Project kick-off: hexacopter airframe

A group of regional fire and rescue services is tendering for a bare six-rotor airframe for survey, inspection and search work. Each service fits its own motors, electronics and sensors, so the tender asks for open interfaces and for repairs in the buyer's workshop with hand tools. We expect to build 100 a year. Price counts about as much as quality: this is a middle-priced professional product.

Take-off mass is 15 kg, including 5 kg of payload and a 2.5 kg battery. The bare frame may weigh 4.5 kg. The rotors together can pull twice the take-off weight.

It must accept:
- 24 inch propellers, with tips at least 25 mm apart
- motors with four M3 screws on any circle from 25 to 38 mm
- a 12 mm bundle of leads to each motor, shielded from branches and propellers
- a battery of 205 x 90 x 70 mm
- a flight controller of 60 x 40 x 25 mm and up to 75 g, with a satellite receiver inside it, and a power board with M3 holes on a 30.5 mm square
- a payload on four M4 screws, 100 mm square, under the middle of the body. Its mounting plate is 120 mm square and it hangs 200 mm down, at least 50 mm off the ground.

The rotors turn at 3,300 rpm or more in hover, and the controller must be kept from that vibration.

With propellers off, the frame travels in a vehicle locker 900 x 900 x 600 mm. One gloved person must make it ready in five minutes, in the dark, without tools or loose parts. The battery must change without tools too.

It lands on wet grass and gravel, level, at up to 2 g. It isn't flown in rain.

We are a small-batch machine shop for aluminium and laminates. We don't stock carbon fibre, and this volume won't pay for injection moulds.

# The design

**Span, and how to stow it**

The propellers set the span. A 24 inch propeller is 610 mm across, and in a regular hexagon neighbouring rotors stand as far apart as each stands from the centre. I put the motors at a radius of 650 mm, which leaves 40 mm between tips. That makes the frame 1,372 mm across its mounts, so it can't enter a 900 mm locker open.

Arms that pull off would need six lead connectors and leave loose parts in the grass. Arms that fold down would drop as soon as they are unlocked, and would hang with their motors facing the locker's walls. I fold them in their own plane, all anticlockwise, each towards the next. With the hinge pin 363.5 mm out along the arm, the outer arm is 286.5 mm long from pin to motor, shorter than the 364 mm between neighbouring pins. At 125 degrees each mount lies beside the next arm, 3.2 mm from its tube and 2.6 mm from its hinge collar. The folded frame fits a circle of about 780 mm.

**What an arm carries**

Twice the take-off weight over six rotors is 2 x 15 x 9.81 / 6 = 49 N each. From the rotor to the outer root clamp's face is 545 mm, so the tube sees 26.7 N m there. A 30 x 27 mm tube has a section modulus of 912 mm³, which gives 29 MPa.

Tubes and plates are phenolic laminate, which we can saw and rout from stock. At roughly 100 MPa in bending it bears that load, even where a rivet hole triples 18 MPa to 54 MPa; fatigue is still to be calculated. But it is soft. With a modulus of about 7 GPa, a plain tube of that length bends 28 mm at full thrust and 14 mm in hover. Carbon fibre of the same size would be roughly eight times as stiff. I therefore keep sizes that carbon tube and sheet also come in, and I would cut flying frames from carbon to the same drawings once we can buy it. This is the frame's largest weakness.

**A hinge that the leads can pass**

A pin through the middle of the arm would block the leads. Mine stands upright, 11.5 mm to one side, and leaves a window 18 x 14 mm beside it. The leads need nearly 30 mm of slack to fold.

The pin only guides. A tongue on the outer fitting enters between two prongs on the inner one, and a sleeve with an M36 x 1.5 thread draws the shoulders together. The sleeve stays on the arm, so nothing gets lost, and 7 mm of thread means nearly five turns. An over-centre latch would be quicker, but a thread takes up wear and can't spring open. An O-ring behind the thread brakes it against shaking loose.

At the joint face the load is 49 N x 282 mm = 13.8 N m. The prongs bear only at their rims, about 13.2 mm from the axis, so the sleeve must pull 1,050 N. With grease and a friction of 0.1 that takes about 4.8 N m by hand, and half as much for hover. The first is near the top of what a hand gives, which is why the sleeve is 41 mm across and fluted.

Both fittings are 7075-T6, turned and then milled. Their spigots are bonded into the tubes, with two blind rivets each. The sleeve is 6061-T6, turned from tube.

The motor mount is milled from one block of 6061-T6. Its slit socket holds the outer tube over 32 mm, and a set screw through the tube's wall keeps the motor upright. Its slots take bolt circles from 23 to 40 mm. The leads enter through a 14 mm passage.

**The body as a sandwich**

A hub milled from one billet would be mostly chips. Instead, two clamps grip each arm, at radii of 60 and 100 mm, between a 3 mm plate below and a 2 mm plate above. The outer clamp takes 49 x 590 / 40 = 723 N. The plates' middles are 42.5 mm apart, so they share the root moment as about 630 N of push and pull. All 24 clamp halves are alike.

The controller sits in a bent aluminium tray that hangs in a window of the top plate on four silicone balls. Each ball gives 0.4 N/mm. With 75 g on the tray, about 115 g hangs on them and rings at 19 Hz, well below the rotors' 55 Hz. The power board lies on the bottom plate, reached through the same window.

The cover is vacuum-formed ABS, which lets satellite signals through. Its tool costs far less than an injection mould.

**Battery above, payload below**

An open tray would be lighter, but grass and gravel would reach the pack. I use a box of routed sheet, hung from the bottom plate on five milled bars. A rear door drops on two hinges and shuts with two wing-knob latches, which need no tool. The box sits 9 mm aft, and a 25 mm foam stop at its front sets a 205 mm pack under the middle of the body. The payload's press nuts are in the box floor, close to the hangers, so the thin floor spans little.

**Legs that needn't fold**

The box floor is 286 mm above the ground, which leaves 86 mm under a 200 mm payload. The whole frame is about 495 mm high, so fixed legs fit the locker and save two hinges. They splay 21 degrees to a track of 468 mm.

At 2 g each skid takes 147 N. The leg's lever below its bracket is 131 mm, so the 20 x 17 mm tube sees 19 N m, or 51 MPa.

A slit aluminium tee grips leg and skid together. The leg stops the tee's jaws, so a slightly thin skid is hardly pinched. The plug in the leg therefore ends in a 3.8 mm peg, which stands in a hole in the skid and stops it from sliding or rolling. Rubber caps take the wear of gravel at the skids' ends.

**Putting it together, and taking it apart**

Each arm is built on the bench with its hinge, sleeve and mount. The lower clamp halves, leg brackets and spacers go on the bottom plate, then the upper halves, loosely bolted. The arms slide in, each is keyed by a screw from below, and the top plate goes on. Each clamp has one bolt from below and one from above, drawn tight by turns before the box covers the lower ones. Then come box, legs, grommets, tray and canopy.

The price is in service: to change an arm, the workshop must take off both canopy and box.

**Check against the brief**

The model doesn't yet have the changes that this list calls for: its sleeve, for one, is still the one described above.

- Propeller gap: met, 40 mm against 25 mm.
- Locker: met, a circle of about 780 mm and 495 mm high in 900 x 900 x 600 mm. Nothing latches the arms when folded, so the locker's walls or a strap must keep them in; a strap fixed to the frame is still to be added.
- Motor pattern and leads: met, with 23 to 40 mm circles for 25 to 38 mm and a 14 mm way, shielded inside the arm. Three equal leads in a 12 mm bundle are 12 / 2.155 = 5.6 mm each, so the slots up to the motor are 6 mm wide; 5 mm would be 0.6 mm too narrow. No single lead in the bundle may be thicker than 6 mm.
- Battery: met. There are 92 mm between the strap slots for 90 mm, 91 mm above the pad for 70 mm, and 240 mm behind the stop for 205 mm.
- Controller and power board: met. The tray is 50 x 72 mm, with about 34 mm above it at the lowest place, for 40 x 60 x 25 mm, and both places have the 30.5 mm pattern.
- Vibration: 19 Hz against 55 Hz by calculation; to be tested.
- Payload: pattern and ground clearance met, with 86 mm left against 50 mm. The straps leave 132 mm for its 120 mm plate. Whether the 2 mm floor holds 5 kg at 2 g has to be worked out.
- Mass: I estimate 3.35 kg, and the pieces as drawn add up to about 3.8 kg. Both are under 4.5 kg; to be weighed.
- Twice the take-off weight: not met. The tubes bear the stress, but the arms flex, and a sleeve left slack lets the joint open at full thrust. The arms need stiffer tubes, in carbon or a larger size. Before release we have to work out a sleeve that a gloved hand can turn well past 4.8 N m, that lets the hand feel in the dark when it is tight enough, and that can't back off. Its grip is to be tested with gloves on, and its hold with the rotors running.
- Landing at 2 g: not met by calculation, and to be tested. On flat ground the skids bend about 4 mm until the tees touch, which spares them. Over a hollow in gravel only the caps bear, so the skid sees 74 N x 192 mm = 14 N m, or 52 MPa, which the peg hole can triple, past 100 MPa. It needs a larger tube, and cut edges sealed against wet grass. I expect the leg bracket to yield somewhere from 3 g. A landing on one end of a skid is much worse than a level one.
- Five minutes, gloved and without tools: not met, because a gloved hand can't be sure in the dark that the sleeves are tight. No tools or loose parts are needed; the time is to be tested with the new sleeve.
- Battery change without tools: met by the wing-knob latches, and by the straps if each service supplies them, which we have yet to ask.
- Workshop repair: partly met. A whole arm can be changed with hand tools, slowly, but its tubes are bonded and riveted to the hinge and can't be changed so easily on their own. From the first delivery we therefore sell spare tubes with their hinge fittings already bonded and riveted on, which makes each spare dearer. To fit one, the workshop must drive the tight hinge pin out and in again, which is still to be tried with hand tools.
- Price: not costed; to be worked out before we tender.

design.py (build123d, millimetres) builds the pieces and their assembly, and ends with product, the parts list, where each made piece names the folder of its shop programs. Its other words: bodies: what moves as one, the first standing still; joins: how the copies of a body hold; joints: a tree, each at 0 in the pose drawn; after: joints that move first; holds_by: the pair that keeps a setting, or hand, or load; flexible: thin and springy; stops: copies that meet at the end of a range; order: each copy with the way it comes from, and how far; show: about six seconds of the product at work; set: formed after fitting; carries: the load of its use; yearly: how many are made in a year; spec: the ratings, loads, sizes and flows of such a product; turn: leaves its place by turning; drives: what moves each axis; tools: tool points with their payload. Part 1 of 2:

FILE: design.py
"""Six-arm folding airframe of phenolic laminate, sold bare: arms, hinges, motor mounts, canopy, battery box and legs."""
import functools
import math

from build123d import *


CARBON = "phenolic laminate"
ALLOY, HINGE_ALLOY, PLASTIC, RUBBER = "aluminium 6061-T6", "aluminium 7075-T6", "ABS", "rubber EPDM"
SHEET_ALLOY = "aluminium 5052-H32"

# Layout. Arm pieces lie along +x, and their radii count from the middle of the body.
ARMS = 6
ARM_Z = 427
MOTOR_R = 650
ARM_D, ARM_BORE = 30, 27
ROOT_R = 46  # inner end of the inner tube
TUBE_PLAY = 0.1  # of a socket round its tube, which is sanded to +-0.05

# Screws: pitch and clearance hole by thread. Those without a nylon lock go in with medium thread locker.
# The canopy's four screws are bought with a nylon patch and go in dry, finger-tight.
PITCH = {2.5: 0.45, 3: 0.5}
CLEAR = {2.5: 2.7, 3: 3.2}

# Hinge fittings, along the arm from the joint face
JOINT_R = 368
FOLD = 125  # the outer fitting's slanted face then lies on the lug's flat, and the mount just short of the next arm
INNER_END, OUTER_START = -30.5, 9  # where the two tubes end
SPIGOT_D, SPIGOT_L, SPIGOT_BORE = 26.7, 30, 23  # 0.15 of bond line
RIVET_D, RIVET_HOLE, RIVET_SET = 2.4, 2.5, 21  # set from the tube's end
COLLAR_D, COLLAR_L, COLLAR_CHAMFER = 38, 3, 1.5
THREAD_D, THREAD_PITCH, THREAD_END, THREAD_L, THREAD_LEAD = 36, 1.5, -15.5, 7, 1.5  # M36 x 1.5, greased
THREAD_UNDER, THREAD_OVER = 0.08, 0.15  # the fitting's is cut under, to 6g; the sleeve's over, to 6H once hard anodised
GROOVE_D, GROOVE_W = 33.8, 2.3  # thread relief, which also seats the O-ring
NOSE_D = 30
TIP_Z, TIP_RELIEF = 12, 0.3  # the prongs bear only at their rims, where the sleeve's pull has most lever
FLANGE_D, FLANGE_START, FLANGE_LAND = 34.2, 6, 1  # a 45 degree cone falls from its land to the tube
TONGUE_H, TONGUE_L, TONGUE_PLAY, TONGUE_LEAD = 17, 10.5, 0.2, 0.4
WINDOW_W, WINDOW_H, WINDOW_Y, WINDOW_R, WINDOW_DEPTH = 18, 14, -3, 3.5, 7  # cable way
PIN_D, PIN_L, PIN_X, PIN_Y = 4, 18, -4.5, 11.5
PIN_PRESS, PIN_RUN = 3.99, 4.03  # reamed: the m6 pin is 0.014 to 0.022 tight in the lug and runs in the ears; the locked sleeve also shuts the pin in
PIN_MOUTH, PIN_MOUTH_ANGLE = 4.6, 118  # lead-in of both holes
KNUCKLE, KNUCKLE_R = 4.5, 3  # from the pin to the knuckles' flats; their corners
SLOT_DEPTH, GAP_FLOOR, FLAT_Y = TONGUE_L + 0.5, PIN_X + KNUCKLE + 1, PIN_Y + KNUCKLE
LUG_H, LUG_GAP = 12, 12.1  # unlocked, lug and ears bear 100 N at the motor
NOTCH_Y, NOTCH_CORNER = 8, 3.4  # where the prongs end; their corner lets a cutter past the lug
EAR = [(FLAT_Y, 5.5), (14.7, TONGUE_H / 2)]  # an ear's corners, which the sleeve's thread passes
EAR_ROOM_Y, EAR_ROOM_R, EAR_ROOM_DEPTH = 10.5, 2.5, 13.5  # beside the lug, for the folded ears

# Lock sleeve
SLEEVE_D, SLEEVE_L, SLEEVE_START, SLEEVE_CHAMFER, LIP_BORE = 41, 38, -27, 1.5, 32.4
SLEEVE_MOUTH, MOUTH_L, SLEEVE_THREAD_L = 36.3, 4.5, 8
MOUTH_LEAD, MOUTH_FLARE = 0.8, 0.6  # 20 degrees, onto the O-ring
SLEEVE_RELIEF, RELIEF_L, SLEEVE_BORE = 36.5, 3, 34.5
FLUTES, FLUTE_D, FLUTE_DEPTH = 16, 6.35, 0.8
ORING_BORE, ORING_CORD = 33, 1.5  # a brake against shaking loose, squeezed 16% over the last turn and a half

# Motor mount, about the motor's axis
POT_D, POT_H, POT_WALL, POT_TOP = 72, 20, 1.5, 3
NECK_W, NECK_X, NECK_BLEND = 41, -48.5, 30
SOCKET_D, SOCKET_START, SOCKET_END, SOCKET_FLOOR = 34, -73, -38.5, -41
SOCKET_BORE = ARM_D + TUBE_PLAY
SOCKET_BLEND = 5  # the cutter's radius beside the socket
PINCH_W, PINCH_Z, PINCH_XS, PINCH_R = 13, -19.5, (-69.8, -63.8), 3.2
PINCH_ROOT, PINCH_SEAT, PINCH_SPOT = 2.45, 5, 4.8  # the lug's root radius; where the heads bear, and their seats
SLIT_W, SAW_D, SLIT_END = 1, 40, -55
MOUNT_KEY_X, MOUNT_KEY_L = -62.5, 4  # a flush M3 set screw through the tube's wall keeps the motor upright and on its arm
SHAFT_HOLE, MOTOR_SLOT_W, MOTOR_PCD = 10.5, 3.4, (23, 40)  # M3 motor screws, crosswise
LEAD_SLOT_R, LEAD_SLOT_W, LEAD_SLOT_ARC = 31, 6, 32
COVER_SCREW_R, BOSS_R, POCKET_R = 32, 3, 3.5
COVER_T, COVER_SINK, COVER_PLAY = 1, 2.6, 0.2
CABLE_WAY = 14

# Centre: clamps between two plates
CLAMP_RS, CLAMP_W, CLAMP_T, CLAMP_H, CLAMP_GAP, BOLT_SPAN = (60, 100), 46, 10, 40, 0.6, 38
CLAMP_TAP, CLAMP_LEAD = 9, 0.8  # the lead-in lifts the loose upper half onto the tube
BOTTOM_T, TOP_T = 3, 2
DECK_Z = ARM_Z - CLAMP_H / 2  # top of the bottom plate
BELLY_Z = DECK_Z - BOTTOM_T
ROOF_Z = ARM_Z + CLAMP_H / 2 + TOP_T
TOP_REACH, TOP_CORNER = 106, 45
TOP_WINDOW = (60, 102, 14)  # the tray hangs in it; with the tray off, a driver reaches the power board
SPACER_R, SPACER_D = 100, 6
GROMMET_R, GROMMET_SEAT = 79, 34  # the seat thins the bottom plate to the grommet's groove
GROMMET_HOLE, DECK_HOLE = 20, 25
GROMMET_SIZES = {GROMMET_HOLE: (15, 25), DECK_HOLE: (19, 31)}  # bore and flange
BOARD_PATTERN = 30.5  # the usual square of M3 holes for small boards
TRAY_W, TRAY_L, TRAY_SPAN, TRAY_CORNER = 50, 72, 92, 4  # inside its trough, along it, and over its wings
TRAY_T, TRAY_BEND, TRAY_DROP = 1.9, 2, 14.5
TIE_SLOT, TIE_Y = (30, 4), 29
DAMPER_X, DAMPER_Y = 38, 22
DAMPER_D, DAMPER_H, DAMPER_NECK, DAMPER_WALL = 10, 8, 5, 0.8  # with 10 to 75 g on the tray they ring at 28 to 19 Hz; the rotors hover at 55 and more
LEAD_Y = 124  # battery lead, through the box's lid and the bottom plate
POST_Y, POST_X, POST_L, POST_OFFSET = 43, 112.2, 16, 3.5
POST_W = POST_H = 7.938  # 5/16 in square bar
SEAM = 0.2  # between the canopy's rim and the bottom plate
CANOPY_SCREW_Z = POST_H / 2 - SEAM

# Canopy. Half its plan from nose to tail: x, y and the corner's radius
CANOPY_RIM_X = 114.5
PLAN = [(0, -150, 260), (66, -142, 28), (121, -83, 15), (118, -67, 25), (CANOPY_RIM_X, -55, 50),
        (CANOPY_RIM_X, 51, 20), (119, 59, 20), (123, 74, 15), (66, 142, 28), (0, 150, 260)]
CANOPY_WALL, CANOPY_DRAFT, CANOPY_EDGE = 1.8, 3, 10
CANOPY_SCREW_X, CANOPY_HOLE = CANOPY_RIM_X + 0.1, 3.6  # under the heads, and their holes: both allow for a formed wall
ARCH_W = 34
# Its roof above the deck. Each row: y, x of the ridge, then the heights of spine, trough, ridge, foot of the flank and edge
ROOF = [(-160, 48, 57, 55, 55, 55, 55), (-130, 52, 65, 63, 66, 62, 60), (-85, 57, 74, 72, 80, 63, 61), (-30, 61, 78, 76, 86, 61, 55),
        (25, 63, 76, 74, 83, 60, 55), (75, 63, 68, 67, 73, 62, 61), (120, 62, 57, 56, 59, 56, 57), (160, 60, 47, 47, 48, 48, 50)]

# Battery box
BOX_W, BOX_L, BOX_H, BOX_Y, BOX_Z = 122, 276, 100, 9, 286
PANEL_T, FLOOR_T = 1.5, 2
HANGER_W, HANGER_T, HANGER_SPAN = 13, 6.5, 109
HANGER_L = BELLY_Z - BOX_Z - FLOOR_T
HANGER_MID, HANGER_SLOT_W, HANGER_SLOT_L, HANGER_WEB = 48, 6.5, 37, 9
BLOCK, BLOCK_TAP = 6.35, 8  # corner blocks of 1/4 in square bar, from floor to lid
PAD_W, PAD_L, PAD_T, PAD_R = 80, 220, 5, 5  # lifts the pack over nuts and hinges
STOP_H, STOP_T = 40, 25  # sets a pack 205 long under the middle of the body
STRAP_X, STRAP_Y, STRAP_SLOT = 48, 78, (4, 24)  # for the buyer's battery straps, which close under the floor before and behind the payload
PAYLOAD_PATTERN = 100  # a square of M4 press nuts under the middle of the body
NUT_SHANK, NUT_KNURL, NUT_SHANK_L, NUT_D, NUT_H = 6.4, 6.8, 1.5, 8.7, 2  # broaching nut of type KF2-M4: its knurl cuts into a hole of the shank's size

# The door drops on two butt hinges 40 x 25 and shuts with two quarter-turn latches
DOOR_HINGE_X, DOOR_PLAY, LATCH_PLAY = 30, 0.3, 0.1
LEAF_L, LEAF_W, LEAF_T, LEAF_KNUCKLE, LEAF_PIN = 40, 12.5, 1, 4.2, 2.2
LEAF_HOLE, LEAF_SINK, LEAF_HOLE_X, LEAF_HOLE_Y = 3.3, 5.3, 7.5, 13
LATCH_X, LATCH_DOWN, LATCH_HOLE, LATCH_RIVET_Y = 42, 20, 12.5, 11
LATCH_FLANGE, LATCH_FLANGE_T, LATCH_BARREL, LATCH_SHAFT = (16, 30, 4), 1.5, 11, 6
KNOB_D, KNOB_T, WING_T, WING_H = 12, 2, 3, 9
CAM_REACH, CAM_W, CAM_T = 15, 10, 1.5
BOX_RIVET_D, BOX_RIVET_HOLE = 3, 3.1

# Legs. Lengths along the leg count from the skid's axis.
SPLAY, TRACK = 21, 468
LEG_D, LEG_BORE = 20, 17
SKID_D, SKID_BORE, SKID_L = 16, 12, 430
CAP_D, CAP_L, CAP_END, CAP_GRIP = 29, 30, 4, 0.4
SKID_Z = CAP_D / 2
LEG_SOCKET_D = 23
LEG_END = 17
TEE_BOTTOM, TEE_ROUND, TEE_TOP, TEE_SCREWS = -10.5, 12, 35, (12.5, 30)
# A plug bonded into the leg reaches down to the skid, so that both of the tee's screws pass through the plug
TEE_SEAT, TEE_WELL, TEE_WELL_D = 16, 6, 9
PLUG_TIP, PLUG_TOP, PLUG_FLOOR, PLUG_BORE, PLUG_PLAY, PLUG_LEAD = 5, 40, 19, 13, 0.2, 0.5
PEG_HOLE, PEG_ROOT = 4, 8.5  # the plug ends in a peg, which stands in a hole of the skid and keeps it from sliding and rolling
SIN, COS = math.sin(math.radians(SPLAY)), math.cos(math.radians(SPLAY))
LEG_TO_BELLY = (BELLY_Z - SKID_Z) / COS
BRACKET_X = TRACK / 2 - LEG_TO_BELLY * SIN  # where the leg's axis meets the bottom plate
# Leg bracket, down the leg from there
FOOT_T, FOOT_EAR, FOOT_WAIST, WEDGE_W, WEDGE_FACE = 4, 5, -16, 24, 12
WEDGE_X = (WEDGE_FACE * SIN - LEG_SOCKET_D / 2 * COS, 16)
BRACKET_SEAT, BRACKET_L, BRACKET_BORE = 11, 52, LEG_D + TUBE_PLAY
LEG_LUG_W, LEG_LUG_OUT, LEG_LUG_L, LEG_SCREW_X, LEG_SCREWS, LEG_BLEND = 10, 17.5, 14, -13.8, (42, 48), 6.5
LEG_LUG_ROOT, LEG_LUG_SEAT = 3.5, 4
LEG_WINDOW_AT, LEG_WINDOW = 30, (10, 17)
LEG_CROSS_AT, LEG_SLIT_END = 45, 36
LEG_PIN_D, LEG_PIN_L = 3, 24  # tight in the bracket and clear in the leg, it keeps the skid from twisting
LEG_L = LEG_TO_BELLY - BRACKET_SEAT - LEG_END

MIN, MID, MAX = Align.MIN, Align.CENTER, Align.MAX


def polar(r, angle):
    return r * math.cos(math.radians(angle)), r * math.sin(math.radians(angle))


def turned_about(point, angle):
    return tuple(Vector(*point).rotate(Axis.Z, angle))[:2]


def rounded(corners):
    """A face from corners (x, y) or (x, y, radius)."""
    with BuildSketch() as outline:
        with BuildLine():
            Polyline(*[c[:2] for c in corners], close=True)
        make_face()
        for x, y, radius in [c for c in corners if len(c) > 2]:
            fillet(outline.vertices().sort_by_distance((x, y, 0))[0], radius)
    return outline.sketch


def mirrored(half):
    """A half outline (x >= 0) and its mirror image."""
    return [*half, *[(-c[0], *c[1:]) for c in half[::-1] if c[0]]]


def turned(profile, axis=Axis.X):
    """A body of revolution from (place along the axis, diameter)."""
    points = [(s, d / 2) if axis == Axis.X else (d / 2, s) for s, d in profile]
    with BuildPart() as body:
        with BuildSketch(Plane.XY if axis == Axis.X else Plane.XZ):
            with BuildLine():
                Polyline(*points, close=True)
            make_face()
        revolve(axis=axis)
    return body.part


def rod(d, start, end):
    """A cylinder between two points, to bore with."""
    way = Vector(end) - Vector(start)
    return Solid.make_cylinder(d / 2, way.length, Plane(start, z_dir=way))


def side(y=0):
    """The plane of x and z at y, looking along -y."""
    return Plane.XZ.offset(-y)


# Places that several pieces share
ARM_ANGLES = [360 / ARMS * k for k in range(ARMS)]
LEG_ANGLES = [0, 180]
BARE_ANGLES = [a for a in ARM_ANGLES if a not in LEG_ANGLES]


def bolts(way, angles=ARM_ANGLES):
    """The clamps' holes on one side of these arms: on side 1 the lower half is clear and the upper tapped, on side -1 the reverse."""
    return [turned_about((r, way * BOLT_SPAN / 2), a) for a in angles for r in CLAMP_RS]


BOLTS = [*bolts(-1), *bolts(1)]
KEYS = [polar(CLAMP_RS[0], a) for a in ARM_ANGLES]
SPACERS = [polar(SPACER_R, a + 30) for a in ARM_ANGLES]
GROMMETS = [polar(GROMMET_R, a + 30) for a in ARM_ANGLES]
DAMPERS = [(i * DAMPER_X, j * DAMPER_Y) for i in (-1, 1) for j in (-1, 1)]
BOARD_HOLES = [(i * BOARD_PATTERN / 2, j * BOARD_PATTERN / 2) for i in (-1, 1) for j in (-1, 1)]
POSTS = [(i * (POST_X - POST_W / 2), j * (POST_Y - POST_OFFSET)) for i in (1, -1) for j in (-1, 1)]
POST_FEET = [(x, y - math.copysign(POST_OFFSET, y)) for x, y in POSTS]
HANGERS = [(i * (BOX_W + HANGER_T) / 2, j * HANGER_SPAN / 2) for i in (1, -1) for j in (-1, 1)] + [(0, -(BOX_L + HANGER_T) / 2)]  # about the box's middle
BLOCKS = [(i * ((BOX_W - BLOCK) / 2 - PANEL_T), j * ((BOX_L - BLOCK) / 2 - PANEL_T)) for j in (-1, 1) for i in (1, -1)]
PAYLOAD_NUTS = [(i * PAYLOAD_PATTERN / 2, j * PAYLOAD_PATTERN / 2 - BOX_Y) for i in (-1, 1) for j in (-1, 1)]
WALL_H = BOX_H - FLOOR_T - PANEL_T
DOOR_HINGE_Y, DOOR_HINGE_Z, LATCH_Z = BOX_L / 2 - PANEL_T - LEAF_KNUCKLE / 2, LEAF_KNUCKLE / 2, WALL_H - LATCH_DOWN
LEAF_XS = [i * DOOR_HINGE_X + j * LEAF_HOLE_Y for i in (1, -1) for j in (-1, 1)]
FLOOR_RIVETS, DOOR_RIVETS = [(x, DOOR_HINGE_Y - LEAF_HOLE_X) for x in LEAF_XS], [(x, DOOR_HINGE_Z + LEAF_HOLE_X) for x in LEAF_XS]
LATCH_RIVETS = [(i * LATCH_X, LATCH_Z + j * LATCH_RIVET_Y) for i in (1, -1) for j in (-1, 1)]
COVER_SCREWS = [polar(COVER_SCREW_R, 45 + 90 * k) for k in range(4)]
FOOT_HOLES = [(r - BRACKET_X, s * BOLT_SPAN / 2) for r in CLAMP_RS for s in (-1, 1)]
INNER_L = JOINT_R + INNER_END - ROOT_R
OUTER_L = MOTOR_R + SOCKET_FLOOR - JOINT_R - OUTER_START
DOWN_LEG = Plane((0, 0, 0), x_dir=(COS, 0, SIN), z_dir=(-SIN, 0, COS))  # the leg runs down this plane's -z


# Tubes
def tube(d, bore, length, cross=(), near=(), level=()):
    """Along x from 0. Holes (x, d): cross, upright through both walls; near, through the upper wall only; level, along y."""
    with BuildPart() as part:
        with BuildSketch(Plane.YZ):
            Circle(d / 2)
            Circle(bore / 2, mode=Mode.SUBTRACT)
        extrude(amount=length)
        for x, hole in cross:
            add(rod(hole, (x, 0, -d), (x, 0, d)), mode=Mode.SUBTRACT)
        for x, hole in near:
            add(rod(hole, (x, 0, d), (x, 0, 0)), mode=Mode.SUBTRACT)
        for x, hole in level:
            add(rod(hole, (x, -d, 0), (x, d, 0)), mode=Mode.SUBTRACT)
    return part.part


INNER_TUBE = (ARM_D, ARM_BORE, INNER_L, [(INNER_L - RIVET_SET, RIVET_HOLE)], [(CLAMP_RS[0] - ROOT_R, CLEAR[3])])
OUTER_TUBE = (ARM_D, ARM_BORE, OUTER_L, [(RIVET_SET, RIVET_HOLE)], [(OUTER_L - SOCKET_FLOOR + MOUNT_KEY_X, CLEAR[3])])
LEG_TUBE = (LEG_D, LEG_BORE, LEG_L, [(TEE_SCREWS[1] - LEG_END, CLEAR[2.5])], [], [(LEG_L + BRACKET_SEAT - LEG_CROSS_AT, CLEAR[LEG_PIN_D])])
SKID_TUBE = (SKID_D, SKID_BORE, SKID_L, [], [(SKID_L / 2, PEG_HOLE)])


def make_inner_tube():
    return tube(*INNER_TUBE)


def make_outer_tube():
    return tube(*OUTER_TUBE)


def make_leg_tube():
    return tube(*LEG_TUBE)


def make_skid_tube():
    return tube(*SKID_TUBE)


# Hinge
def window():
    with BuildSketch() as way:
        with Locations((WINDOW_Y, 0)):
            RectangleRounded(WINDOW_W, WINDOW_H, WINDOW_R)
    return way.sketch


def cheek(corners):
    """Across the arm: the round nose, drawn out on the pin's side through corners (y, z) and their mirror images."""
    y, z = corners[-1]
    half = [*corners, polar(NOSE_D / 2, math.degrees(math.atan2(z, y) + math.acos(NOSE_D / 2 / math.hypot(y, z))))]
    points = [*[(y, -z) for y, z in half[::-1]], *half]
    with BuildSketch() as section:
        with BuildLine():
            Polyline(*points)
            ThreePointArc(points[-1], (-NOSE_D / 2, 0), points[0])
        make_face()
    return section.sketch


def nose_section():
    return cheek([(FLAT_Y, LUG_H / 2)])


def hinge_lug():
    """Seen from above: the knuckle that stays in the nose's slot."""
    return rounded([(-SLOT_DEPTH, PIN_Y - KNUCKLE), (PIN_X + KNUCKLE, PIN_Y - KNUCKLE, KNUCKLE_R), (PIN_X + KNUCKLE, FLAT_Y, KNUCKLE_R), (-SLOT_DEPTH, FLAT_Y)])


def prong(way):
    """Across the arm: what the slot leaves, above it or below."""
    half, c = (TONGUE_H + TONGUE_PLAY) / 2, NOTCH_CORNER
    return rounded([(y, way * z) for y, z in ((-NOSE_D, half), (NOTCH_Y - c, half), (NOTCH_Y, half + c), (NOTCH_Y, NOSE_D), (-NOSE_D, NOSE_D))][::way])


def ear_room(way):
    """Across the arm: the step beside the lug, above it or below."""
    return rounded([(EAR_ROOM_Y, way * LUG_H / 2, EAR_ROOM_R), (NOSE_D, way * LUG_H / 2), (NOSE_D, way * NOSE_D), (EAR_ROOM_Y, way * NOSE_D)])


INNER_TAIL, OUTER_TAIL, COLLAR_END = INNER_END - SPIGOT_L, OUTER_START + SPIGOT_L, INNER_END + COLLAR_L
GROOVE_END = THREAD_END - THREAD_L
GROOVE_START = GROOVE_END - GROOVE_W
INNER_BORE_END, OUTER_BORE_END = -SLOT_DEPTH - WINDOW_DEPTH + 1, WINDOW_DEPTH - 1
CONE_START = FLANGE_START + FLANGE_LAND
CONE_END_D = FLANGE_D - 2 * (OUTER_START - CONE_START)


def make_inner_fitting():
    with BuildPart() as fitting:
        add(turned([(INNER_TAIL, 0), (INNER_TAIL, SPIGOT_D - 1), (INNER_TAIL + 0.5, SPIGOT_D), (INNER_END, SPIGOT_D),
                    (INNER_END, COLLAR_D - 2 * COLLAR_CHAMFER), (INNER_END + COLLAR_CHAMFER, COLLAR_D), (COLLAR_END, COLLAR_D), (COLLAR_END, THREAD_D),
                    (GROOVE_START, THREAD_D), (GROOVE_START, GROOVE_D), (GROOVE_END, GROOVE_D), (GROOVE_END, THREAD_D),
                    (THREAD_END - THREAD_LEAD, THREAD_D), (THREAD_END, THREAD_D - 2 * THREAD_LEAD), (THREAD_END, 0)]))
        extrude(Plane.YZ * nose_section(), amount=-THREAD_END, dir=(-1, 0, 0))
        add(rod(SPIGOT_BORE, (INNER_TAIL, 0, 0), (INNER_BORE_END, 0, 0)), mode=Mode.SUBTRACT)
        with BuildSketch(Plane.YZ):  # the slot between the prongs, and their relief at the pin
            Circle(THREAD_D / 2)
            add([prong(1), prong(-1)], mode=Mode.SUBTRACT)
        extrude(amount=-SLOT_DEPTH, mode=Mode.SUBTRACT)
        Box(TIP_RELIEF, 2 * NOSE_D, 2 * TIP_Z, align=(MAX, MID, MID), mode=Mode.SUBTRACT)
        for way in (1, -1):
            extrude(Plane.YZ * ear_room(way), amount=EAR_ROOM_DEPTH, dir=(-1, 0, 0), mode=Mode.SUBTRACT)
        extrude(hinge_lug(), amount=LUG_H / 2, both=True)
        extrude(Plane.YZ * window(), amount=-SLOT_DEPTH - WINDOW_DEPTH, mode=Mode.SUBTRACT)
        with Locations((PIN_X, PIN_Y, LUG_H / 2)):
            CounterSinkHole(PIN_PRESS / 2, PIN_MOUTH / 2, LUG_H, PIN_MOUTH_ANGLE)
        with Locations((INNER_END - RIVET_SET, 0)):
            Hole(RIVET_HOLE / 2)
    return fitting.part


def tongue_corner():
    """Seen from above: what is cut from the ears' corner so that it swings round the pin."""
    tip = -TONGUE_L
    return rounded([(tip - 1, 0), (tip, 0), (tip, FLAT_Y, KNUCKLE_R), (0, FLAT_Y), (0, NOSE_D), (tip - 1, NOSE_D)])


def fold_stop():
    """Seen from above: what is cut between the ears to leave the face that lies on the lug's flat when folded."""
    with BuildSketch() as wedge:
        with Locations(Pos(PIN_X, PIN_Y) * Rot(0, 0, -FOLD) * Pos(0, KNUCKLE)):
            Rectangle(FLAT_Y, KNUCKLE, align=(MAX, MAX))
    return wedge.sketch


def make_outer_fitting():
    tip, lead = -TONGUE_L, TONGUE_LEAD
    with BuildPart() as fitting:
        add(turned([(FLANGE_START, 0), (FLANGE_START, FLANGE_D), (CONE_START, FLANGE_D), (OUTER_START, CONE_END_D), (OUTER_START, SPIGOT_D),
                    (OUTER_TAIL - 0.5, SPIGOT_D), (OUTER_TAIL, SPIGOT_D - 1), (OUTER_TAIL, 0)]))
        extrude(Plane.YZ.offset(FLANGE_START) * cheek(EAR), amount=FLANGE_START + TONGUE_L, dir=(-1, 0, 0))
        add(rod(SPIGOT_BORE, (OUTER_BORE_END, 0, 0), (OUTER_TAIL, 0, 0)), mode=Mode.SUBTRACT)
        with BuildSketch(Plane.YZ):  # the tongue's flats
            Rectangle(2 * NOSE_D, 2 * NOSE_D)
            Rectangle(2 * NOSE_D, TONGUE_H, mode=Mode.SUBTRACT)
        extrude(amount=-TONGUE_L, mode=Mode.SUBTRACT)
        with BuildSketch(Plane.YZ.offset(GAP_FLOOR)):  # the gap between its ears
            Rectangle(NOSE_D, LUG_GAP, align=(MIN, MID))
        extrude(amount=-GAP_FLOOR - TONGUE_L, mode=Mode.SUBTRACT)
        extrude(fold_stop(), amount=LUG_GAP / 2, both=True, mode=Mode.SUBTRACT)
        for way in (1, -1):  # lead-ins, between the prongs and onto the lug
            flat, ear = way * TONGUE_H / 2, way * LUG_GAP / 2
            extrude(side() * rounded([(tip, flat), (tip + lead, flat), (tip, flat - way * lead)]), amount=NOSE_D, both=True, mode=Mode.SUBTRACT)
            extrude(side() * rounded([(tip, ear), (tip + lead, ear), (tip, ear + way * lead)]), amount=NOSE_D, dir=(0, 1, 0), mode=Mode.SUBTRACT)
        extrude(tongue_corner(), amount=NOSE_D, both=True, mode=Mode.SUBTRACT)
        extrude(Plane.YZ.offset(WINDOW_DEPTH) * window(), amount=-TONGUE_L - WINDOW_DEPTH, mode=Mode.SUBTRACT)
        with Locations((PIN_X, PIN_Y, TONGUE_H / 2)):
            CounterSinkHole(PIN_RUN / 2, PIN_MOUTH / 2, TONGUE_H, PIN_MOUTH_ANGLE)
        with Locations((OUTER_START + RIVET_SET, 0)):
            Hole(RIVET_HOLE / 2)
    return fitting.part


FLUTE_R = SLEEVE_D / 2 - FLUTE_DEPTH + FLUTE_D / 2
LIP = [(CONE_START + (FLANGE_D - d) / 2 - SLEEVE_START, d) for d in (SLEEVE_BORE, LIP_BORE)]  # its cone, greased, lies on the flange's


def make_lock_sleeve():
    """Along x from its mouth. The thread starts with a 45 degree countersink."""
    run_out, c = MOUTH_L + SLEEVE_THREAD_L, SLEEVE_CHAMFER
    with BuildPart() as sleeve:
        add(turned([(0, SLEEVE_MOUTH + MOUTH_FLARE), (0, SLEEVE_D - 2 * c), (c, SLEEVE_D), (SLEEVE_L - c, SLEEVE_D), (SLEEVE_L, SLEEVE_D - 2 * c),
                    (SLEEVE_L, LIP_BORE), *LIP[::-1], (run_out + RELIEF_L, SLEEVE_BORE), (run_out + RELIEF_L, SLEEVE_RELIEF), (run_out, SLEEVE_RELIEF),
                    (run_out, THREAD_D), (MOUTH_L + (SLEEVE_MOUTH - THREAD_D) / 2, THREAD_D), (MOUTH_L, SLEEVE_MOUTH), (MOUTH_LEAD, SLEEVE_MOUTH)]))
        with BuildSketch(Plane.YZ):
            with PolarLocations(FLUTE_R, FLUTES):
                Circle(FLUTE_D / 2)
        extrude(amount=SLEEVE_L, mode=Mode.SUBTRACT)
    return sleeve.part


# Motor mount
def pot_outline(neck_end=NECK_X):
    with BuildSketch() as pot:
        Circle(POT_D / 2)
        Rectangle(-neck_end, NECK_W, align=(MAX, MID))
        fillet([v for v in pot.vertices() if abs(abs(v.Y) - NECK_W / 2) < 0.01 and v.X > neck_end + 1], NECK_BLEND)
    return pot.sketch


def pot_room():
    with BuildSketch() as room:
        Circle(POT_D / 2 - POT_WALL)
        with Locations(*COVER_SCREWS):
            Circle(BOSS_R, mode=Mode.SUBTRACT)
        fillet([v for v in room.vertices() if abs(math.hypot(v.X, v.Y) - POT_D / 2 + POT_WALL) < 0.01 and abs(v.Y) > 1], POCKET_R)
    return room.sketch


def motor_slots():
    with BuildSketch() as slots:
        with PolarLocations(sum(MOTOR_PCD) / 4, 4, 45):
            SlotCenterToCenter((MOTOR_PCD[1] - MOTOR_PCD[0]) / 2, MOTOR_SLOT_W)
        for angle in (0, 180):
            with BuildLine(mode=Mode.PRIVATE) as path:
                CenterArc((0, 0), LEAD_SLOT_R, angle - LEAD_SLOT_ARC / 2, LEAD_SLOT_ARC)
            SlotArc(path.line.edge(), LEAD_SLOT_W)
        Circle(SHAFT_HOLE / 2)
    return slots.sketch


def socket_section(neck=0):
    """Across the arm: the socket with its pinch rib, blended into a neck of that width."""
    with BuildSketch() as section:
        Circle(SOCKET_D / 2)
        Rectangle(PINCH_W, -PINCH_Z + PINCH_R, align=(MID, MAX))
        if neck:
            Rectangle(neck, POT_H)
        fillet([v for v in section.vertices() if abs(math.hypot(v.X, v.Y) - SOCKET_D / 2) < 0.01 and abs(v.Y) > 1], SOCKET_BLEND)
    return section.sketch


def pinch_relief():
    """From the side: what is cut from the pinch rib to leave its lug."""
    low, end, belly = PINCH_Z - PINCH_R, PINCH_XS[1] + PINCH_R, -SOCKET_D / 2
    with BuildSketch() as relief:
        with Locations((SOCKET_START - 1, belly)):
            Rectangle(SOCKET_END - SOCKET_START + 2, 10, align=(MIN, MAX))
        add(rounded([(SOCKET_START, 0), (SOCKET_START, low, PINCH_R), (end, low, PINCH_R), (end, belly, PINCH_ROOT), (SOCKET_END + 2, belly), (SOCKET_END + 2, 0)]), mode=Mode.SUBTRACT)
    return relief.sketch


SAW_Z = -ARM_D / 2 + 2 - SAW_D / 2  # the slitting saw's axis


def make_motor_mount():
    low = -POT_H / 2
    with BuildPart() as mount:
        extrude(pot_outline(), amount=POT_H / 2, both=True)
        extrude(Plane.YZ.offset(SOCKET_START) * socket_section(), amount=NECK_X - SOCKET_START)
        extrude(Plane.YZ.offset(NECK_X) * socket_section(NECK_W), amount=SOCKET_END - NECK_X)
        extrude(side() * pinch_relief(), amount=SOCKET_D, both=True, mode=Mode.SUBTRACT)
        add(rod(SOCKET_BORE, (SOCKET_START, 0, 0), (SOCKET_FLOOR, 0, 0)), mode=Mode.SUBTRACT)
        add(turned([(SOCKET_START, 0), (SOCKET_START, SOCKET_BORE + 0.8), (SOCKET_START + 0.4, SOCKET_BORE), (SOCKET_START + 0.4, 0)]), mode=Mode.SUBTRACT)
        add(rod(CABLE_WAY, (SOCKET_FLOOR, 0, 0), (-POT_D / 2 + 4, 0, 0)), mode=Mode.SUBTRACT)
        extrude(Plane.XY.offset(low) * pot_room(), amount=POT_H - POT_TOP, mode=Mode.SUBTRACT)
        add(rod(POT_D - 2 * POT_WALL, (0, 0, low), (0, 0, low + COVER_SINK)), mode=Mode.SUBTRACT)
        extrude(motor_slots(), amount=POT_H, mode=Mode.SUBTRACT)
        for x, y in COVER_SCREWS:  # M2.5 from below, drilled through
            add(rod(2.5, (x, y, low), (x, y, low + COVER_SINK + 7)), mode=Mode.SUBTRACT)
            add(rod(2.5 - PITCH[2.5], (x, y, low), (x, y, POT_H)), mode=Mode.SUBTRACT)
        add(rod(3, (MOUNT_KEY_X, 0, 0), (MOUNT_KEY_X, 0, SOCKET_D)), mode=Mode.SUBTRACT)
        for x in PINCH_XS:
            add(rod(2.5, (x, 0, PINCH_Z), (x, SOCKET_D, PINCH_Z)), mode=Mode.SUBTRACT)
            add(rod(CLEAR[2.5], (x, 0, PINCH_Z), (x, -SOCKET_D, PINCH_Z)), mode=Mode.SUBTRACT)
            add(rod(PINCH_SPOT, (x, -PINCH_SEAT, PINCH_Z), (x, -SOCKET_D, PINCH_Z)), mode=Mode.SUBTRACT)
        with BuildSketch(side()):
            with Locations((SLIT_END - SAW_D / 2, SAW_Z)):
                SlotCenterToCenter(SAW_D, SAW_D)
        extrude(amount=SLIT_W / 2, both=True, mode=Mode.SUBTRACT)
    return mount.part


# Routed plates: an outline with its windows, and drilled holes by size
def plate(outline, holes, thickness):
    with BuildPart() as part:
        with BuildSketch():
            add(outline)
            for d, places in holes.items():
                with Locations(*places):
                    Circle(d / 2, mode=Mode.SUBTRACT)
        extrude(amount=thickness)
    return part.part


def mount_cover_plan():
    with BuildSketch() as cover:
        Circle(POT_D / 2 - POT_WALL - COVER_PLAY)
        with GridLocations(10, 0, 3, 1):  # cooling air
            SlotOverall(30, 4, rotation=90, mode=Mode.SUBTRACT)
    return cover.sketch, {CLEAR[2.5]: COVER_SCREWS}, COVER_T


def make_mount_cover():
    return plate(*mount_cover_plan())


@functools.cache
def body_outline(inset=0):
    """The plan of canopy and bottom plate."""
    whole = rounded(mirrored(PLAN))
    return Sketch([Face(whole.face().outer_wire().offset_2d(-inset))]) if inset else whole


def bottom_plate_plan():
    with BuildSketch() as deck:
        add(body_outline())
        Circle(10, mode=Mode.SUBTRACT)
        with Locations((0, LEAD_Y)):
            Circle(DECK_HOLE / 2, mode=Mode.SUBTRACT)
        with PolarLocations(GROMMET_R, 2, 90):  # lightening holes
            Circle(GROMMET_HOLE / 2, mode=Mode.SUBTRACT)
    return deck.sketch, {CLEAR[3]: [*BOLTS, *KEYS, *SPACERS, *POST_FEET, *BOARD_HOLES, *[(x, y + BOX_Y) for x, y in HANGERS]]}, BOTTOM_T


def make_bottom_plate():
    with BuildPart() as deck:
        add(plate(*bottom_plate_plan()))
        add(rod(GROMMET_SEAT, (0, LEAD_Y, TOP_T), (0, LEAD_Y, BOTTOM_T)), mode=Mode.SUBTRACT)
    return deck.part


def top_plate_plan():
    with BuildSketch() as top:
        RegularPolygon(TOP_REACH, ARMS, major_radius=False, rotation=30)
        fillet(top.vertices(), TOP_CORNER)
        RectangleRounded(*TOP_WINDOW, mode=Mode.SUBTRACT)
        with Locations(*GROMMETS):
            Circle(GROMMET_HOLE / 2, mode=Mode.SUBTRACT)
        with Locations(*[(x, y + BOX_Y) for x, y in HANGERS if y > 0]):  # for a key to the rear hangers' screws; the front ones lie under grommet holes
            Circle(7 / 2, mode=Mode.SUBTRACT)
    return top.sketch, {CLEAR[3]: [*BOLTS, *SPACERS], DAMPER_NECK: DAMPERS}, TOP_T


def make_top_plate():
    return plate(*top_plate_plan())


def box_floor_plan():
    """It ends at the door's inner face."""
    with BuildSketch() as floor:
        with Locations((0, -PANEL_T / 2)):
            Rectangle(BOX_W, BOX_L - PANEL_T)
        for x, y in HANGERS:  # an ear under each hanger
            with Locations((x, y)):
                Rectangle(*((HANGER_T, HANGER_W) if x else (HANGER_W, HANGER_T)))
        fillet([v for v in floor.vertices() if abs(v.X) < BOX_W / 2 + 0.1 and abs(v.Y) < BOX_L / 2 + 0.1 and (abs(v.X) < HANGER_W or abs(v.Y) < HANGER_SPAN)], 1.6)
        with Locations((0, -BOX_Y)), GridLocations(2 * STRAP_X, 2 * STRAP_Y, 2, 2):
            SlotOverall(*STRAP_SLOT[::-1], rotation=90, mode=Mode.SUBTRACT)
    return floor.sketch, {CLEAR[3]: [*HANGERS, *BLOCKS], BOX_RIVET_HOLE: FLOOR_RIVETS, NUT_SHANK: PAYLOAD_NUTS}, FLOOR_T


def make_box_floor():
    return plate(*box_floor_plan())


def panel(width, height):
    with BuildSketch() as wall:
        Rectangle(width, height, align=(MID, MIN))
    return wall.sketch


def box_side_plan():
    return panel(BOX_L - PANEL_T, WALL_H), {CLEAR[3]: [(j * HANGER_SPAN / 2 + PANEL_T / 2, HANGER_MID) for j in (-1, 1)]}, PANEL_T


def make_box_side():
    return plate(*box_side_plan())


def box_front_plan():
    return panel(BOX_W - 2 * PANEL_T, WALL_H), {CLEAR[3]: [(0, HANGER_MID)]}, PANEL_T


def make_box_front():
    return plate(*box_front_plan())


def box_door_plan():
    """The rear wall. Its foot stands a knuckle's height above the floor, and meets the floor's end when it lies open."""
    with BuildSketch() as door:
        with Locations((0, LEAF_KNUCKLE)):
            Rectangle(BOX_W, WALL_H - DOOR_PLAY - LEAF_KNUCKLE, align=(MID, MIN))
        with Locations((0, LATCH_Z)), GridLocations(2 * LATCH_X, 0, 2, 1):
            Circle(LATCH_HOLE / 2, mode=Mode.SUBTRACT)
    return door.sketch, {BOX_RIVET_HOLE: [*DOOR_RIVETS, *LATCH_RIVETS]}, PANEL_T


def make_box_door():
    return plate(*box_door_plan())


def box_lid_plan():
    with BuildSketch() as lid:
        Rectangle(BOX_W, BOX_L)
        with Locations((0, LEAD_Y - BOX_Y)):
            Circle(GROMMET_HOLE / 2, mode=Mode.SUBTRACT)
    return lid.sketch, {CLEAR[3]: BLOCKS}, PANEL_T


def make_box_lid():
    return plate(*box_lid_plan())


def make_battery_pad():
    with BuildPart() as pad:
        with BuildSketch():
            RectangleRounded(PAD_W, PAD_L, PAD_R)
        extrude(amount=PAD_T)
    return pad.part


def make_battery_stop():
    with BuildPart() as stop:
        with BuildSketch():
            RectangleRounded(PAD_W, STOP_H, PAD_R)
        extrude(amount=STOP_T)
    return stop.part


# Controller tray
def tray_openings(wing=0):
    """Seen from above, with the wings moved out by so much as they lie further out in the flat."""
    with BuildSketch() as plan:
        RectangleRounded(TRAY_SPAN + 2 * wing, TRAY_L, TRAY_CORNER)
        with GridLocations(0, 2 * TIE_Y, 1, 2):  # for cable ties
            SlotOverall(*TIE_SLOT, mode=Mode.SUBTRACT)
        with Locations(*BOARD_HOLES):
            Circle(CLEAR[3] / 2, mode=Mode.SUBTRACT)
        with GridLocations(2 * (DAMPER_X + wing), 2 * DAMPER_Y, 2, 2):
            Circle(DAMPER_NECK / 2, mode=Mode.SUBTRACT)
    return plan.sketch


def make_controller_tray():
    """A bent trough that hangs by its wings on the dampers; its underside lies on z = 0."""
    w, t, r, top = TRAY_W / 2, TRAY_T, TRAY_BEND, TRAY_DROP + TRAY_T
    section = rounded(mirrored([(w + t, 0, r + t), (w + t, TRAY_DROP, r), (TRAY_SPAN / 2, TRAY_DROP), (TRAY_SPAN / 2, top), (w, top, r + t), (w, t, r)]))
    with BuildPart() as tray:
        extrude(side() * section, amount=TRAY_L / 2, both=True)
        extrude(tray_openings(), amount=top, mode=Mode.INTERSECT)
    return tray.part


# Small milled pieces
def clamp_outline():
    """Across the arm: the lower half, about the tube's axis."""
    w, top, low = CLAMP_W / 2, -CLAMP_GAP / 2, -CLAMP_H / 2
    with BuildSketch() as half:
        add(rounded([(-w, top), (-w, low, 1), (w, low, 1), (w, top)]))
        Circle(ARM_D / 2, mode=Mode.SUBTRACT)
    return half.sketch


def make_root_clamp():
    """Both halves are alike. Each is screwed to its own plate, and takes the bolt that comes through the other."""
    y, top, low, mouth = BOLT_SPAN / 2, -CLAMP_GAP / 2, -CLAMP_H / 2, CLAMP_T / 2
    with BuildPart() as clamp:
        extrude(Plane.YZ * clamp_outline(), amount=CLAMP_T / 2, both=True)
        for at, d in ((y, CLEAR[3]), (-y, 3 - PITCH[3]), (0, 3)):  # the middle one is M3, for the screw that keys the tube in the inner lower half
            add(rod(d, (0, at, top), (0, at, low)), mode=Mode.SUBTRACT)
        for z in (top - CLAMP_TAP, low):  # M3 from both ends
            add(rod(3, (0, -y, z), (0, -y, z + CLAMP_TAP)), mode=Mode.SUBTRACT)
        add(turned([(mouth - CLAMP_LEAD, 0), (mouth - CLAMP_LEAD, ARM_D), (mouth, ARM_D + 2 * CLAMP_LEAD), (mouth, 0)]), mode=Mode.SUBTRACT)
    return clamp.part


def make_canopy_post():
    with BuildPart() as post:
        Box(POST_W, POST_L, POST_H)
        add(rod(3, (0, -POST_OFFSET, -POST_H), (0, -POST_OFFSET, POST_H)), mode=Mode.SUBTRACT)
        add(rod(3, (-POST_W, POST_OFFSET, 0), (POST_W, POST_OFFSET, 0)), mode=Mode.SUBTRACT)
    return post.part


def make_corner_block():
    with BuildPart() as block:
        Box(BLOCK, BLOCK, WALL_H, align=(MID, MID, MIN))
        for z, way in ((0, 1), (WALL_H, -1)):  # M3 at each end
            add(rod(3, (0, 0, z), (0, 0, z + way * BLOCK_TAP)), mode=Mode.SUBTRACT)
            add(rod(3 - PITCH[3], (0, 0, z), (0, 0, z + way * (BLOCK_TAP + 1.5))), mode=Mode.SUBTRACT)
    return block.part


def hanger_slots():
    with BuildSketch() as slots:
        with Locations((HANGER_MID, 0)), GridLocations(HANGER_SLOT_L + HANGER_WEB, 0, 2, 1):
            SlotOverall(HANGER_SLOT_L, HANGER_SLOT_W)
    return slots.sketch


HANGER_TAP = 8


def make_box_hanger():
    """Along x from its foot, with the face that meets the wall at z = 0."""
    mid = HANGER_T / 2
    with BuildPart() as hanger:
        Box(HANGER_L, HANGER_W, HANGER_T, align=(MIN, MID, MIN))
        extrude(hanger_slots(), amount=HANGER_T, mode=Mode.SUBTRACT)
        add(rod(3, (HANGER_MID, 0, 0), (HANGER_MID, 0, HANGER_T)), mode=Mode.SUBTRACT)
        add(rod(3, (0, 0, mid), (HANGER_TAP + 2, 0, mid)), mode=Mode.SUBTRACT)
        add(rod(3, (HANGER_L, 0, mid), (HANGER_L - HANGER_TAP, 0, mid)), mode=Mode.SUBTRACT)
        add(rod(3 - PITCH[3], (HANGER_L, 0, mid), (HANGER_L - HANGER_TAP - 1.5, 0, mid)), mode=Mode.SUBTRACT)
    return hanger.part


# Canopy
def roof_line(row, wall):
    """Across the canopy: spine, trough, ridge and scooped flank, on both sides."""
    y, crest, spine, trough, ridge, foot, edge = row
    half = [(0, spine), (14, spine - 0.6 * (spine - trough)), (crest - 28, trough), (crest - 11, trough + 0.5 * (ridge - trough)), (crest, ridge),
            (crest + 11, foot + 0.55 * (ridge - foot)), (crest + 28, foot), (110, edge), (130, edge)]
    points = [(-x, z) for x, z in half[:0:-1]] + half
    line = Edge.make_spline([Vector(x, y, z) for x, z in points], parameters=list(range(len(points))))
    if wall:
        ways = [line.tangent_at((x, y, z)) for x, z in points]
        line = Edge.make_spline([Vector(x + wall * t.Z, y, z - wall * t.X) for (x, z), t in zip(points, ways)], parameters=list(range(len(points))))
    return line


@functools.cache
def canopy_body(wall=0):
    """The solid skin, standing on z = 0, or with wall the room inside it."""
    sections = []
    for row in ROOF:
        line = roof_line(row, wall)
        a, b = line @ 0, line @ 1
        corners = [b, Vector(b.X, b.Y, -10), Vector(a.X, a.Y, -10), a]
        sections.append(Face(Wire([line, *[Edge.make_line(p, q) for p, q in zip(corners, corners[1:])]])))
    with BuildPart() as skin:
        extrude(body_outline(wall), amount=100, dir=(0, 0, 1))
        draft([f for f in skin.faces() if abs(f.normal_at().Z) < 0.1], Plane.XY, CANOPY_DRAFT)
        loft(sections, mode=Mode.INTERSECT)
        fillet([e for e in skin.edges() if e.bounding_box().min.Z > 10], CANOPY_EDGE - wall)
    return skin.part


CANOPY_SCREWS = [(i, j * POST_Y) for i in (1, -1) for j in (-1, 1)]


def make_canopy():
    with BuildPart() as canopy:
        add(canopy_body())
        add(canopy_body(CANOPY_WALL), mode=Mode.SUBTRACT)
        for angle in ARM_ANGLES[:3]:
            with BuildSketch(Plane.YZ.rotated((0, 0, angle))):
                SlotCenterToCenter(CLAMP_H, ARCH_W, rotation=90)
            extrude(amount=200, both=True, mode=Mode.SUBTRACT)
        for y in (-POST_Y, POST_Y):
            add(rod(CANOPY_HOLE, (-150, y, CANOPY_SCREW_Z), (150, y, CANOPY_SCREW_Z)), mode=Mode.SUBTRACT)
    return canopy.part

# Legs
def foot_outline():
    """The bracket's flange: an ear for each of the four clamp bolts."""
    (x0, y), (x1, _), w = FOOT_HOLES[1], FOOT_HOLES[3], WEDGE_W / 2 + 1
    half = [(WEDGE_X[1], w, 4), (x1 + FOOT_EAR, w + 4, 2), (x1 + FOOT_EAR, y + FOOT_EAR, FOOT_EAR), (x0 - FOOT_EAR, y + FOOT_EAR, FOOT_EAR),
            (x0 - FOOT_EAR, w, 3), (FOOT_WAIST, w, 5)]
    return rounded([*half, *[(c[0], -c[1], c[2]) for c in half[::-1]]])


def leg_socket_section():
    with BuildSketch() as section:
        Circle(LEG_SOCKET_D / 2)
        Rectangle(LEG_LUG_OUT, LEG_LUG_W, align=(MAX, MID))
        fillet([v for v in section.vertices() if -LEG_SOCKET_D / 2 < v.X < 0], LEG_BLEND)
    return section.sketch


def leg_lug_relief():
    """From the side, along the leg: what is cut from the pinch rib to leave its lug."""
    x, z = -LEG_SOCKET_D / 2, -BRACKET_L + LEG_LUG_L
    return rounded([(x, -WEDGE_FACE), (x - 10, -WEDGE_FACE), (x - 10, z), (x, z, LEG_LUG_ROOT)])


LEG_SAW_X = -LEG_D / 2 + 2 - SAW_D / 2


def make_leg_bracket():
    """Its origin is where the leg's axis meets the bottom plate."""
    along = lambda x, y, s: DOWN_LEG.from_local_coords((x, y, -s))
    beside = Plane((0, 0, 0), x_dir=DOWN_LEG.x_dir, z_dir=(0, -1, 0))
    with BuildPart() as bracket:
        with Locations((WEDGE_X[0], 0, 0)):
            Box(WEDGE_X[1] - WEDGE_X[0], WEDGE_W, BRACKET_L, align=(MIN, MID, MAX))
        split(bisect_by=DOWN_LEG.offset(-WEDGE_FACE))
        extrude(foot_outline(), amount=FOOT_T, dir=(0, 0, -1))
        extrude(DOWN_LEG.offset(-WEDGE_FACE) * leg_socket_section(), amount=BRACKET_L - WEDGE_FACE, dir=-DOWN_LEG.z_dir)
        extrude(beside * leg_lug_relief(), amount=WEDGE_W, both=True, mode=Mode.SUBTRACT)
        add(rod(BRACKET_BORE, along(0, 0, BRACKET_SEAT), along(0, 0, BRACKET_L)), mode=Mode.SUBTRACT)
        add(DOWN_LEG.location * turned([(-BRACKET_L, 0), (-BRACKET_L, BRACKET_BORE + 0.8), (0.4 - BRACKET_L, BRACKET_BORE), (0.4 - BRACKET_L, 0)], Axis.Z), mode=Mode.SUBTRACT)
        with BuildSketch(beside):
            with Locations((0, -LEG_WINDOW_AT)):
                SlotOverall(*LEG_WINDOW[::-1], rotation=90)
            with Locations((0, -LEG_CROSS_AT)):
                Circle(LEG_PIN_D / 2)
        extrude(amount=WEDGE_W, both=True, mode=Mode.SUBTRACT)
        with BuildSketch(beside):
            with Locations((LEG_SAW_X, -LEG_SLIT_END - SAW_D / 2)):
                SlotCenterToCenter(SAW_D, SAW_D, rotation=90)
        extrude(amount=SLIT_W / 2, both=True, mode=Mode.SUBTRACT)
        for s in LEG_SCREWS:
            add(rod(2.5, along(LEG_SCREW_X, 0, s), along(LEG_SCREW_X, WEDGE_W, s)), mode=Mode.SUBTRACT)
            add(rod(CLEAR[2.5], along(LEG_SCREW_X, 0, s), along(LEG_SCREW_X, -WEDGE_W, s)), mode=Mode.SUBTRACT)
            add(rod(PINCH_SPOT, along(LEG_SCREW_X, -LEG_LUG_SEAT, s), along(LEG_SCREW_X, -WEDGE_W, s)), mode=Mode.SUBTRACT)
        for x, y in FOOT_HOLES:
            add(rod(CLEAR[3], (x, y, 0), (x, y, -FOOT_T)), mode=Mode.SUBTRACT)
    return bracket.part


TEE_SPOT, TEE_SPOT_D = LEG_SOCKET_D / 2 - 0.4, 5  # spot faces under the heads


def make_skid_tee():
    """The leg stands along z and the skid runs along y; the slit lets both be pinched."""
    d = LEG_SOCKET_D
    with BuildPart() as tee:
        add(turned([(TEE_BOTTOM, 0), (TEE_BOTTOM, d), (TEE_TOP - 0.3, d), (TEE_TOP, d - 0.6), (TEE_TOP, LEG_D + 0.6), (TEE_TOP - 0.3, LEG_D),
                    (TEE_SEAT, LEG_D), (TEE_SEAT, TEE_WELL_D), (TEE_WELL, TEE_WELL_D), (TEE_WELL, 0)], Axis.Z))
        with BuildSketch(side()):  # its foot is rounded about the skid
            with Locations((0, TEE_BOTTOM + TEE_ROUND)):
                Rectangle(2 * TEE_ROUND, TEE_ROUND + 1, align=(MID, MAX))
                Circle(TEE_ROUND, mode=Mode.SUBTRACT)
        extrude(amount=d, both=True, mode=Mode.SUBTRACT)
        add(rod(SKID_D, (0, -d, 0), (0, d, 0)), mode=Mode.SUBTRACT)
        Box(SLIT_W, 2 * d, TEE_TOP, align=(MID, MID, MIN), mode=Mode.SUBTRACT)
        for z, far in zip(TEE_SCREWS, (2.5, CLEAR[2.5])):
            add(rod(CLEAR[2.5], (0, 0, z), (d, 0, z)), mode=Mode.SUBTRACT)
            add(rod(far, (0, 0, z), (-d, 0, z)), mode=Mode.SUBTRACT)
            add(rod(TEE_SPOT_D, (TEE_SPOT, 0, z), (d, 0, z)), mode=Mode.SUBTRACT)
    return tee.part


PEG_D, PLUG_NOSE_D, PLUG_FLANGE_D, PLUG_D = (d - PLUG_PLAY for d in (PEG_HOLE, TEE_WELL_D, LEG_D, LEG_BORE))
PLUG_NOSE = [(PLUG_TIP, PEG_D - 2 * PLUG_LEAD), (PLUG_TIP + PLUG_LEAD, PEG_D), (PEG_ROOT, PEG_D),
             (PEG_ROOT, PLUG_NOSE_D - 2 * PLUG_LEAD), (PEG_ROOT + PLUG_LEAD, PLUG_NOSE_D), (TEE_SEAT, PLUG_NOSE_D)]


def make_leg_plug():
    """It stands as in the tee."""
    c = PLUG_LEAD
    with BuildPart() as plug:
        add(turned([(PLUG_TIP, 0), *PLUG_NOSE, (TEE_SEAT, PLUG_FLANGE_D),
                    (LEG_END, PLUG_FLANGE_D), (LEG_END, PLUG_D), (PLUG_TOP - c, PLUG_D), (PLUG_TOP, PLUG_D - 2 * c), (PLUG_TOP, PLUG_BORE),
                    (PLUG_FLOOR, PLUG_BORE), (PLUG_FLOOR, 0)], Axis.Z))
        for z in TEE_SCREWS:
            add(rod(CLEAR[2.5], (-LEG_D, 0, z), (LEG_D, 0, z)), mode=Mode.SUBTRACT)
    return plug.part


def cap_outside():
    """Half section along z from the cap's mouth: a neck, a raised band between two grooves, and a flat end with a rounded edge."""
    r = CAP_D / 2
    return rounded([(0, 0), (r - 3.5, 0, 1), (r - 1.3, 7, 3), (r - 1.3, 9.5, 0.4), (r - 2, 10.5, 0.5), (r, 11.5, 1), (r, 18.5, 1),
                    (r - 2, 19.5, 0.5), (r - 1.3, 20.5, 0.4), (r - 1.3, 23, 3), (r - 2.5, CAP_L, 2.5), (0, CAP_L)])


def cap_bore():
    bore = SKID_D - CAP_GRIP
    return turned([(0, 0), (0, bore + 2), (1, bore), (CAP_L - CAP_END, bore), (CAP_L - CAP_END, 0)], Axis.Z)


def make_skid_cap():
    with BuildPart() as cap:
        revolve(Plane.XZ * cap_outside(), Axis.Z)
        add(cap_bore(), mode=Mode.SUBTRACT)
    return cap.part


# Bought parts
def hexagon(across):
    with BuildSketch() as key:
        RegularPolygon(across / 2, 6, major_radius=False)
    return key.sketch


def make_cap_screw(d, length):
    """ISO 4762"""
    head, key = {2.5: (4.5, 2), 3: (5.5, 2.5)}[d]
    with BuildPart() as screw:
        add(turned([(-length, 0), (-length, 0.76 * d), (0.12 * d - length, d), (0, d), (0, head), (0.9 * d, head), (d, head - 0.2 * d), (d, 0)], Axis.Z))
        extrude(Plane.XY.offset(d) * hexagon(key), amount=-0.55 * d, mode=Mode.SUBTRACT)
    return screw.part


def make_button_screw(d, length):
    """ISO 7380"""
    head, high, key = {2.5: (4.7, 1.4, 1.5), 3: (5.7, 1.65, 2)}[d]
    with BuildPart() as screw:
        with BuildSketch(Plane.XZ):
            with BuildLine():
                Polyline((0.2 * head, high), (0, high), (0, -length), (0.38 * d, -length), (d / 2, 0.12 * d - length), (d / 2, 0), (head / 2, 0), (head / 2, 0.15 * high))
                RadiusArc((head / 2, 0.15 * high), (0.2 * head, high), -0.6 * head)
            make_face()
        revolve(axis=Axis.Z)
        extrude(Plane.XY.offset(high) * hexagon(key), amount=-0.6 * high, mode=Mode.SUBTRACT)
    return screw.part


def make_low_screw(length):
    """M3 with an ultra-low head"""
    head, high = 6, 0.8
    with BuildPart() as screw:
        add(turned([(-length, 0), (-length, 2.3), (0.35 - length, 3), (0, 3), (0, head), (high - 0.2, head), (high, head - 0.4), (high, 0)], Axis.Z))
        extrude(Plane.XY.offset(high) * hexagon(1.5), amount=-2, mode=Mode.SUBTRACT)
    return screw.part


def make_set_screw(length):
    """ISO 4026 M3"""
    with BuildPart() as screw:
        add(turned([(-length, 0), (-length, 2.3), (0.35 - length, 3), (0, 3), (0, 0)], Axis.Z))
        extrude(hexagon(1.5), amount=-1.5, mode=Mode.SUBTRACT)
    return screw.part


def make_lock_nut():
    """ISO 10511 M2.5"""
    across, body, high = 5, 2, 2.75
    with BuildPart() as nut:
        extrude(hexagon(across), amount=body)
        add(turned([(body, 0), (body, 0.94 * across), (high, 0.8 * across), (high, 0)], Axis.Z))
        Hole(2.5 / 2)
    return nut.part


def make_press_nut():
    """M4; its body stands on the sheet at z = 0"""
    return turned([(-NUT_SHANK_L, 4), (-NUT_SHANK_L, NUT_SHANK), (0, NUT_SHANK), (0, NUT_D), (NUT_H, NUT_D), (NUT_H, 4)], Axis.Z)  # no knurl


def make_hinge_pin():
    """ISO 8734"""
    lead, tip = 0.6, PIN_D - 0.3
    return turned([(0, 0), (0, tip), (lead, PIN_D), (PIN_L - lead, PIN_D), (PIN_L, tip), (PIN_L, 0)], Axis.Z)


def hinge_leaf(way, knuckles):
    """Open flat: its back lies on z = 0 and the pin runs along y."""
    r, pitch, play = LEAF_KNUCKLE / 2, LEAF_L / 3, 0.2
    with BuildPart() as leaf:
        with Locations((way * (LEAF_W + r + play) / 2, 0, LEAF_T / 2)):
            Box(LEAF_W - r - play, LEAF_L, LEAF_T)
        for k in knuckles:
            wide = pitch - play * (k == 0)
            with Locations((way * (r + play) / 2, k * pitch, LEAF_T / 2)):
                Box(r + play, wide, LEAF_T)
            add(rod(LEAF_KNUCKLE, (0, k * pitch - wide / 2, r), (0, k * pitch + wide / 2, r)))
        with Locations((way * LEAF_HOLE_X, 0, LEAF_T)), GridLocations(0, 2 * LEAF_HOLE_Y, 1, 2):
            CounterSinkHole(LEAF_HOLE / 2, LEAF_SINK / 2, counter_sink_angle=90)
    return leaf.part


def make_fixed_leaf():
    with BuildPart() as leaf:
        add(hinge_leaf(-1, (-1, 1)))
        add(rod(LEAF_PIN, (0, -LEAF_L / 2, DOOR_HINGE_Z), (0, LEAF_L / 2, DOOR_HINGE_Z)))
    return leaf.part


def make_moving_leaf():
    with BuildPart() as leaf:
        add(hinge_leaf(1, (0,)))
        add(rod(LEAF_PIN + 0.06, (0, -LEAF_L / 2, DOOR_HINGE_Z), (0, LEAF_L / 2, DOOR_HINGE_Z)), mode=Mode.SUBTRACT)
    return leaf.part


def make_latch_housing():
    """Its flange lies on the door's inner face, z = 0"""
    with BuildPart() as housing:
        with BuildSketch():
            RectangleRounded(*LATCH_FLANGE)
            with GridLocations(0, 2 * LATCH_RIVET_Y, 1, 2):
                Circle(BOX_RIVET_HOLE / 2, mode=Mode.SUBTRACT)
        extrude(amount=LATCH_FLANGE_T)
        Cylinder(LATCH_BARREL / 2, BLOCK - LATCH_PLAY, align=(MID, MID, MIN))
        Hole((LATCH_SHAFT + LATCH_PLAY) / 2)
    return housing.part


def make_latch_cam():
    """Wing knob, shaft and cam; shut, the cam lies along x behind a corner block"""
    with BuildPart() as cam:
        with BuildSketch(Plane.XY.offset(BLOCK)):
            with Locations(((CAM_REACH - CAM_W / 2) / 2, 0)):
                SlotOverall(CAM_REACH + CAM_W / 2, CAM_W)
        extrude(amount=CAM_T)
        chamfer(cam.edges().group_by(Axis.Z)[0], CAM_T / 3)
        add(rod(LATCH_SHAFT, (0, 0, -LATCH_PLAY), (0, 0, BLOCK)))
        add(rod(KNOB_D, (0, 0, -LATCH_PLAY), (0, 0, -KNOB_T)))
        with BuildSketch(Plane.XY.offset(-KNOB_T)):
            SlotOverall(KNOB_D - 1, WING_T)
        extrude(amount=-WING_H)
    return cam.part


def make_leg_pin():
    """ISO 8752, as driven in"""
    d, end, wall = LEG_PIN_D, LEG_PIN_L / 2, 0.6
    with BuildPart() as pin:
        add(turned([(-end, d - 2 * wall), (-end, d - wall), (wall - end, d), (end - wall, d), (end, d - wall), (end, d - 2 * wall)], Axis.Z))
        Box(d, 0.36, LEG_PIN_L, align=(MIN, MID, MID), mode=Mode.SUBTRACT)
    return pin.part
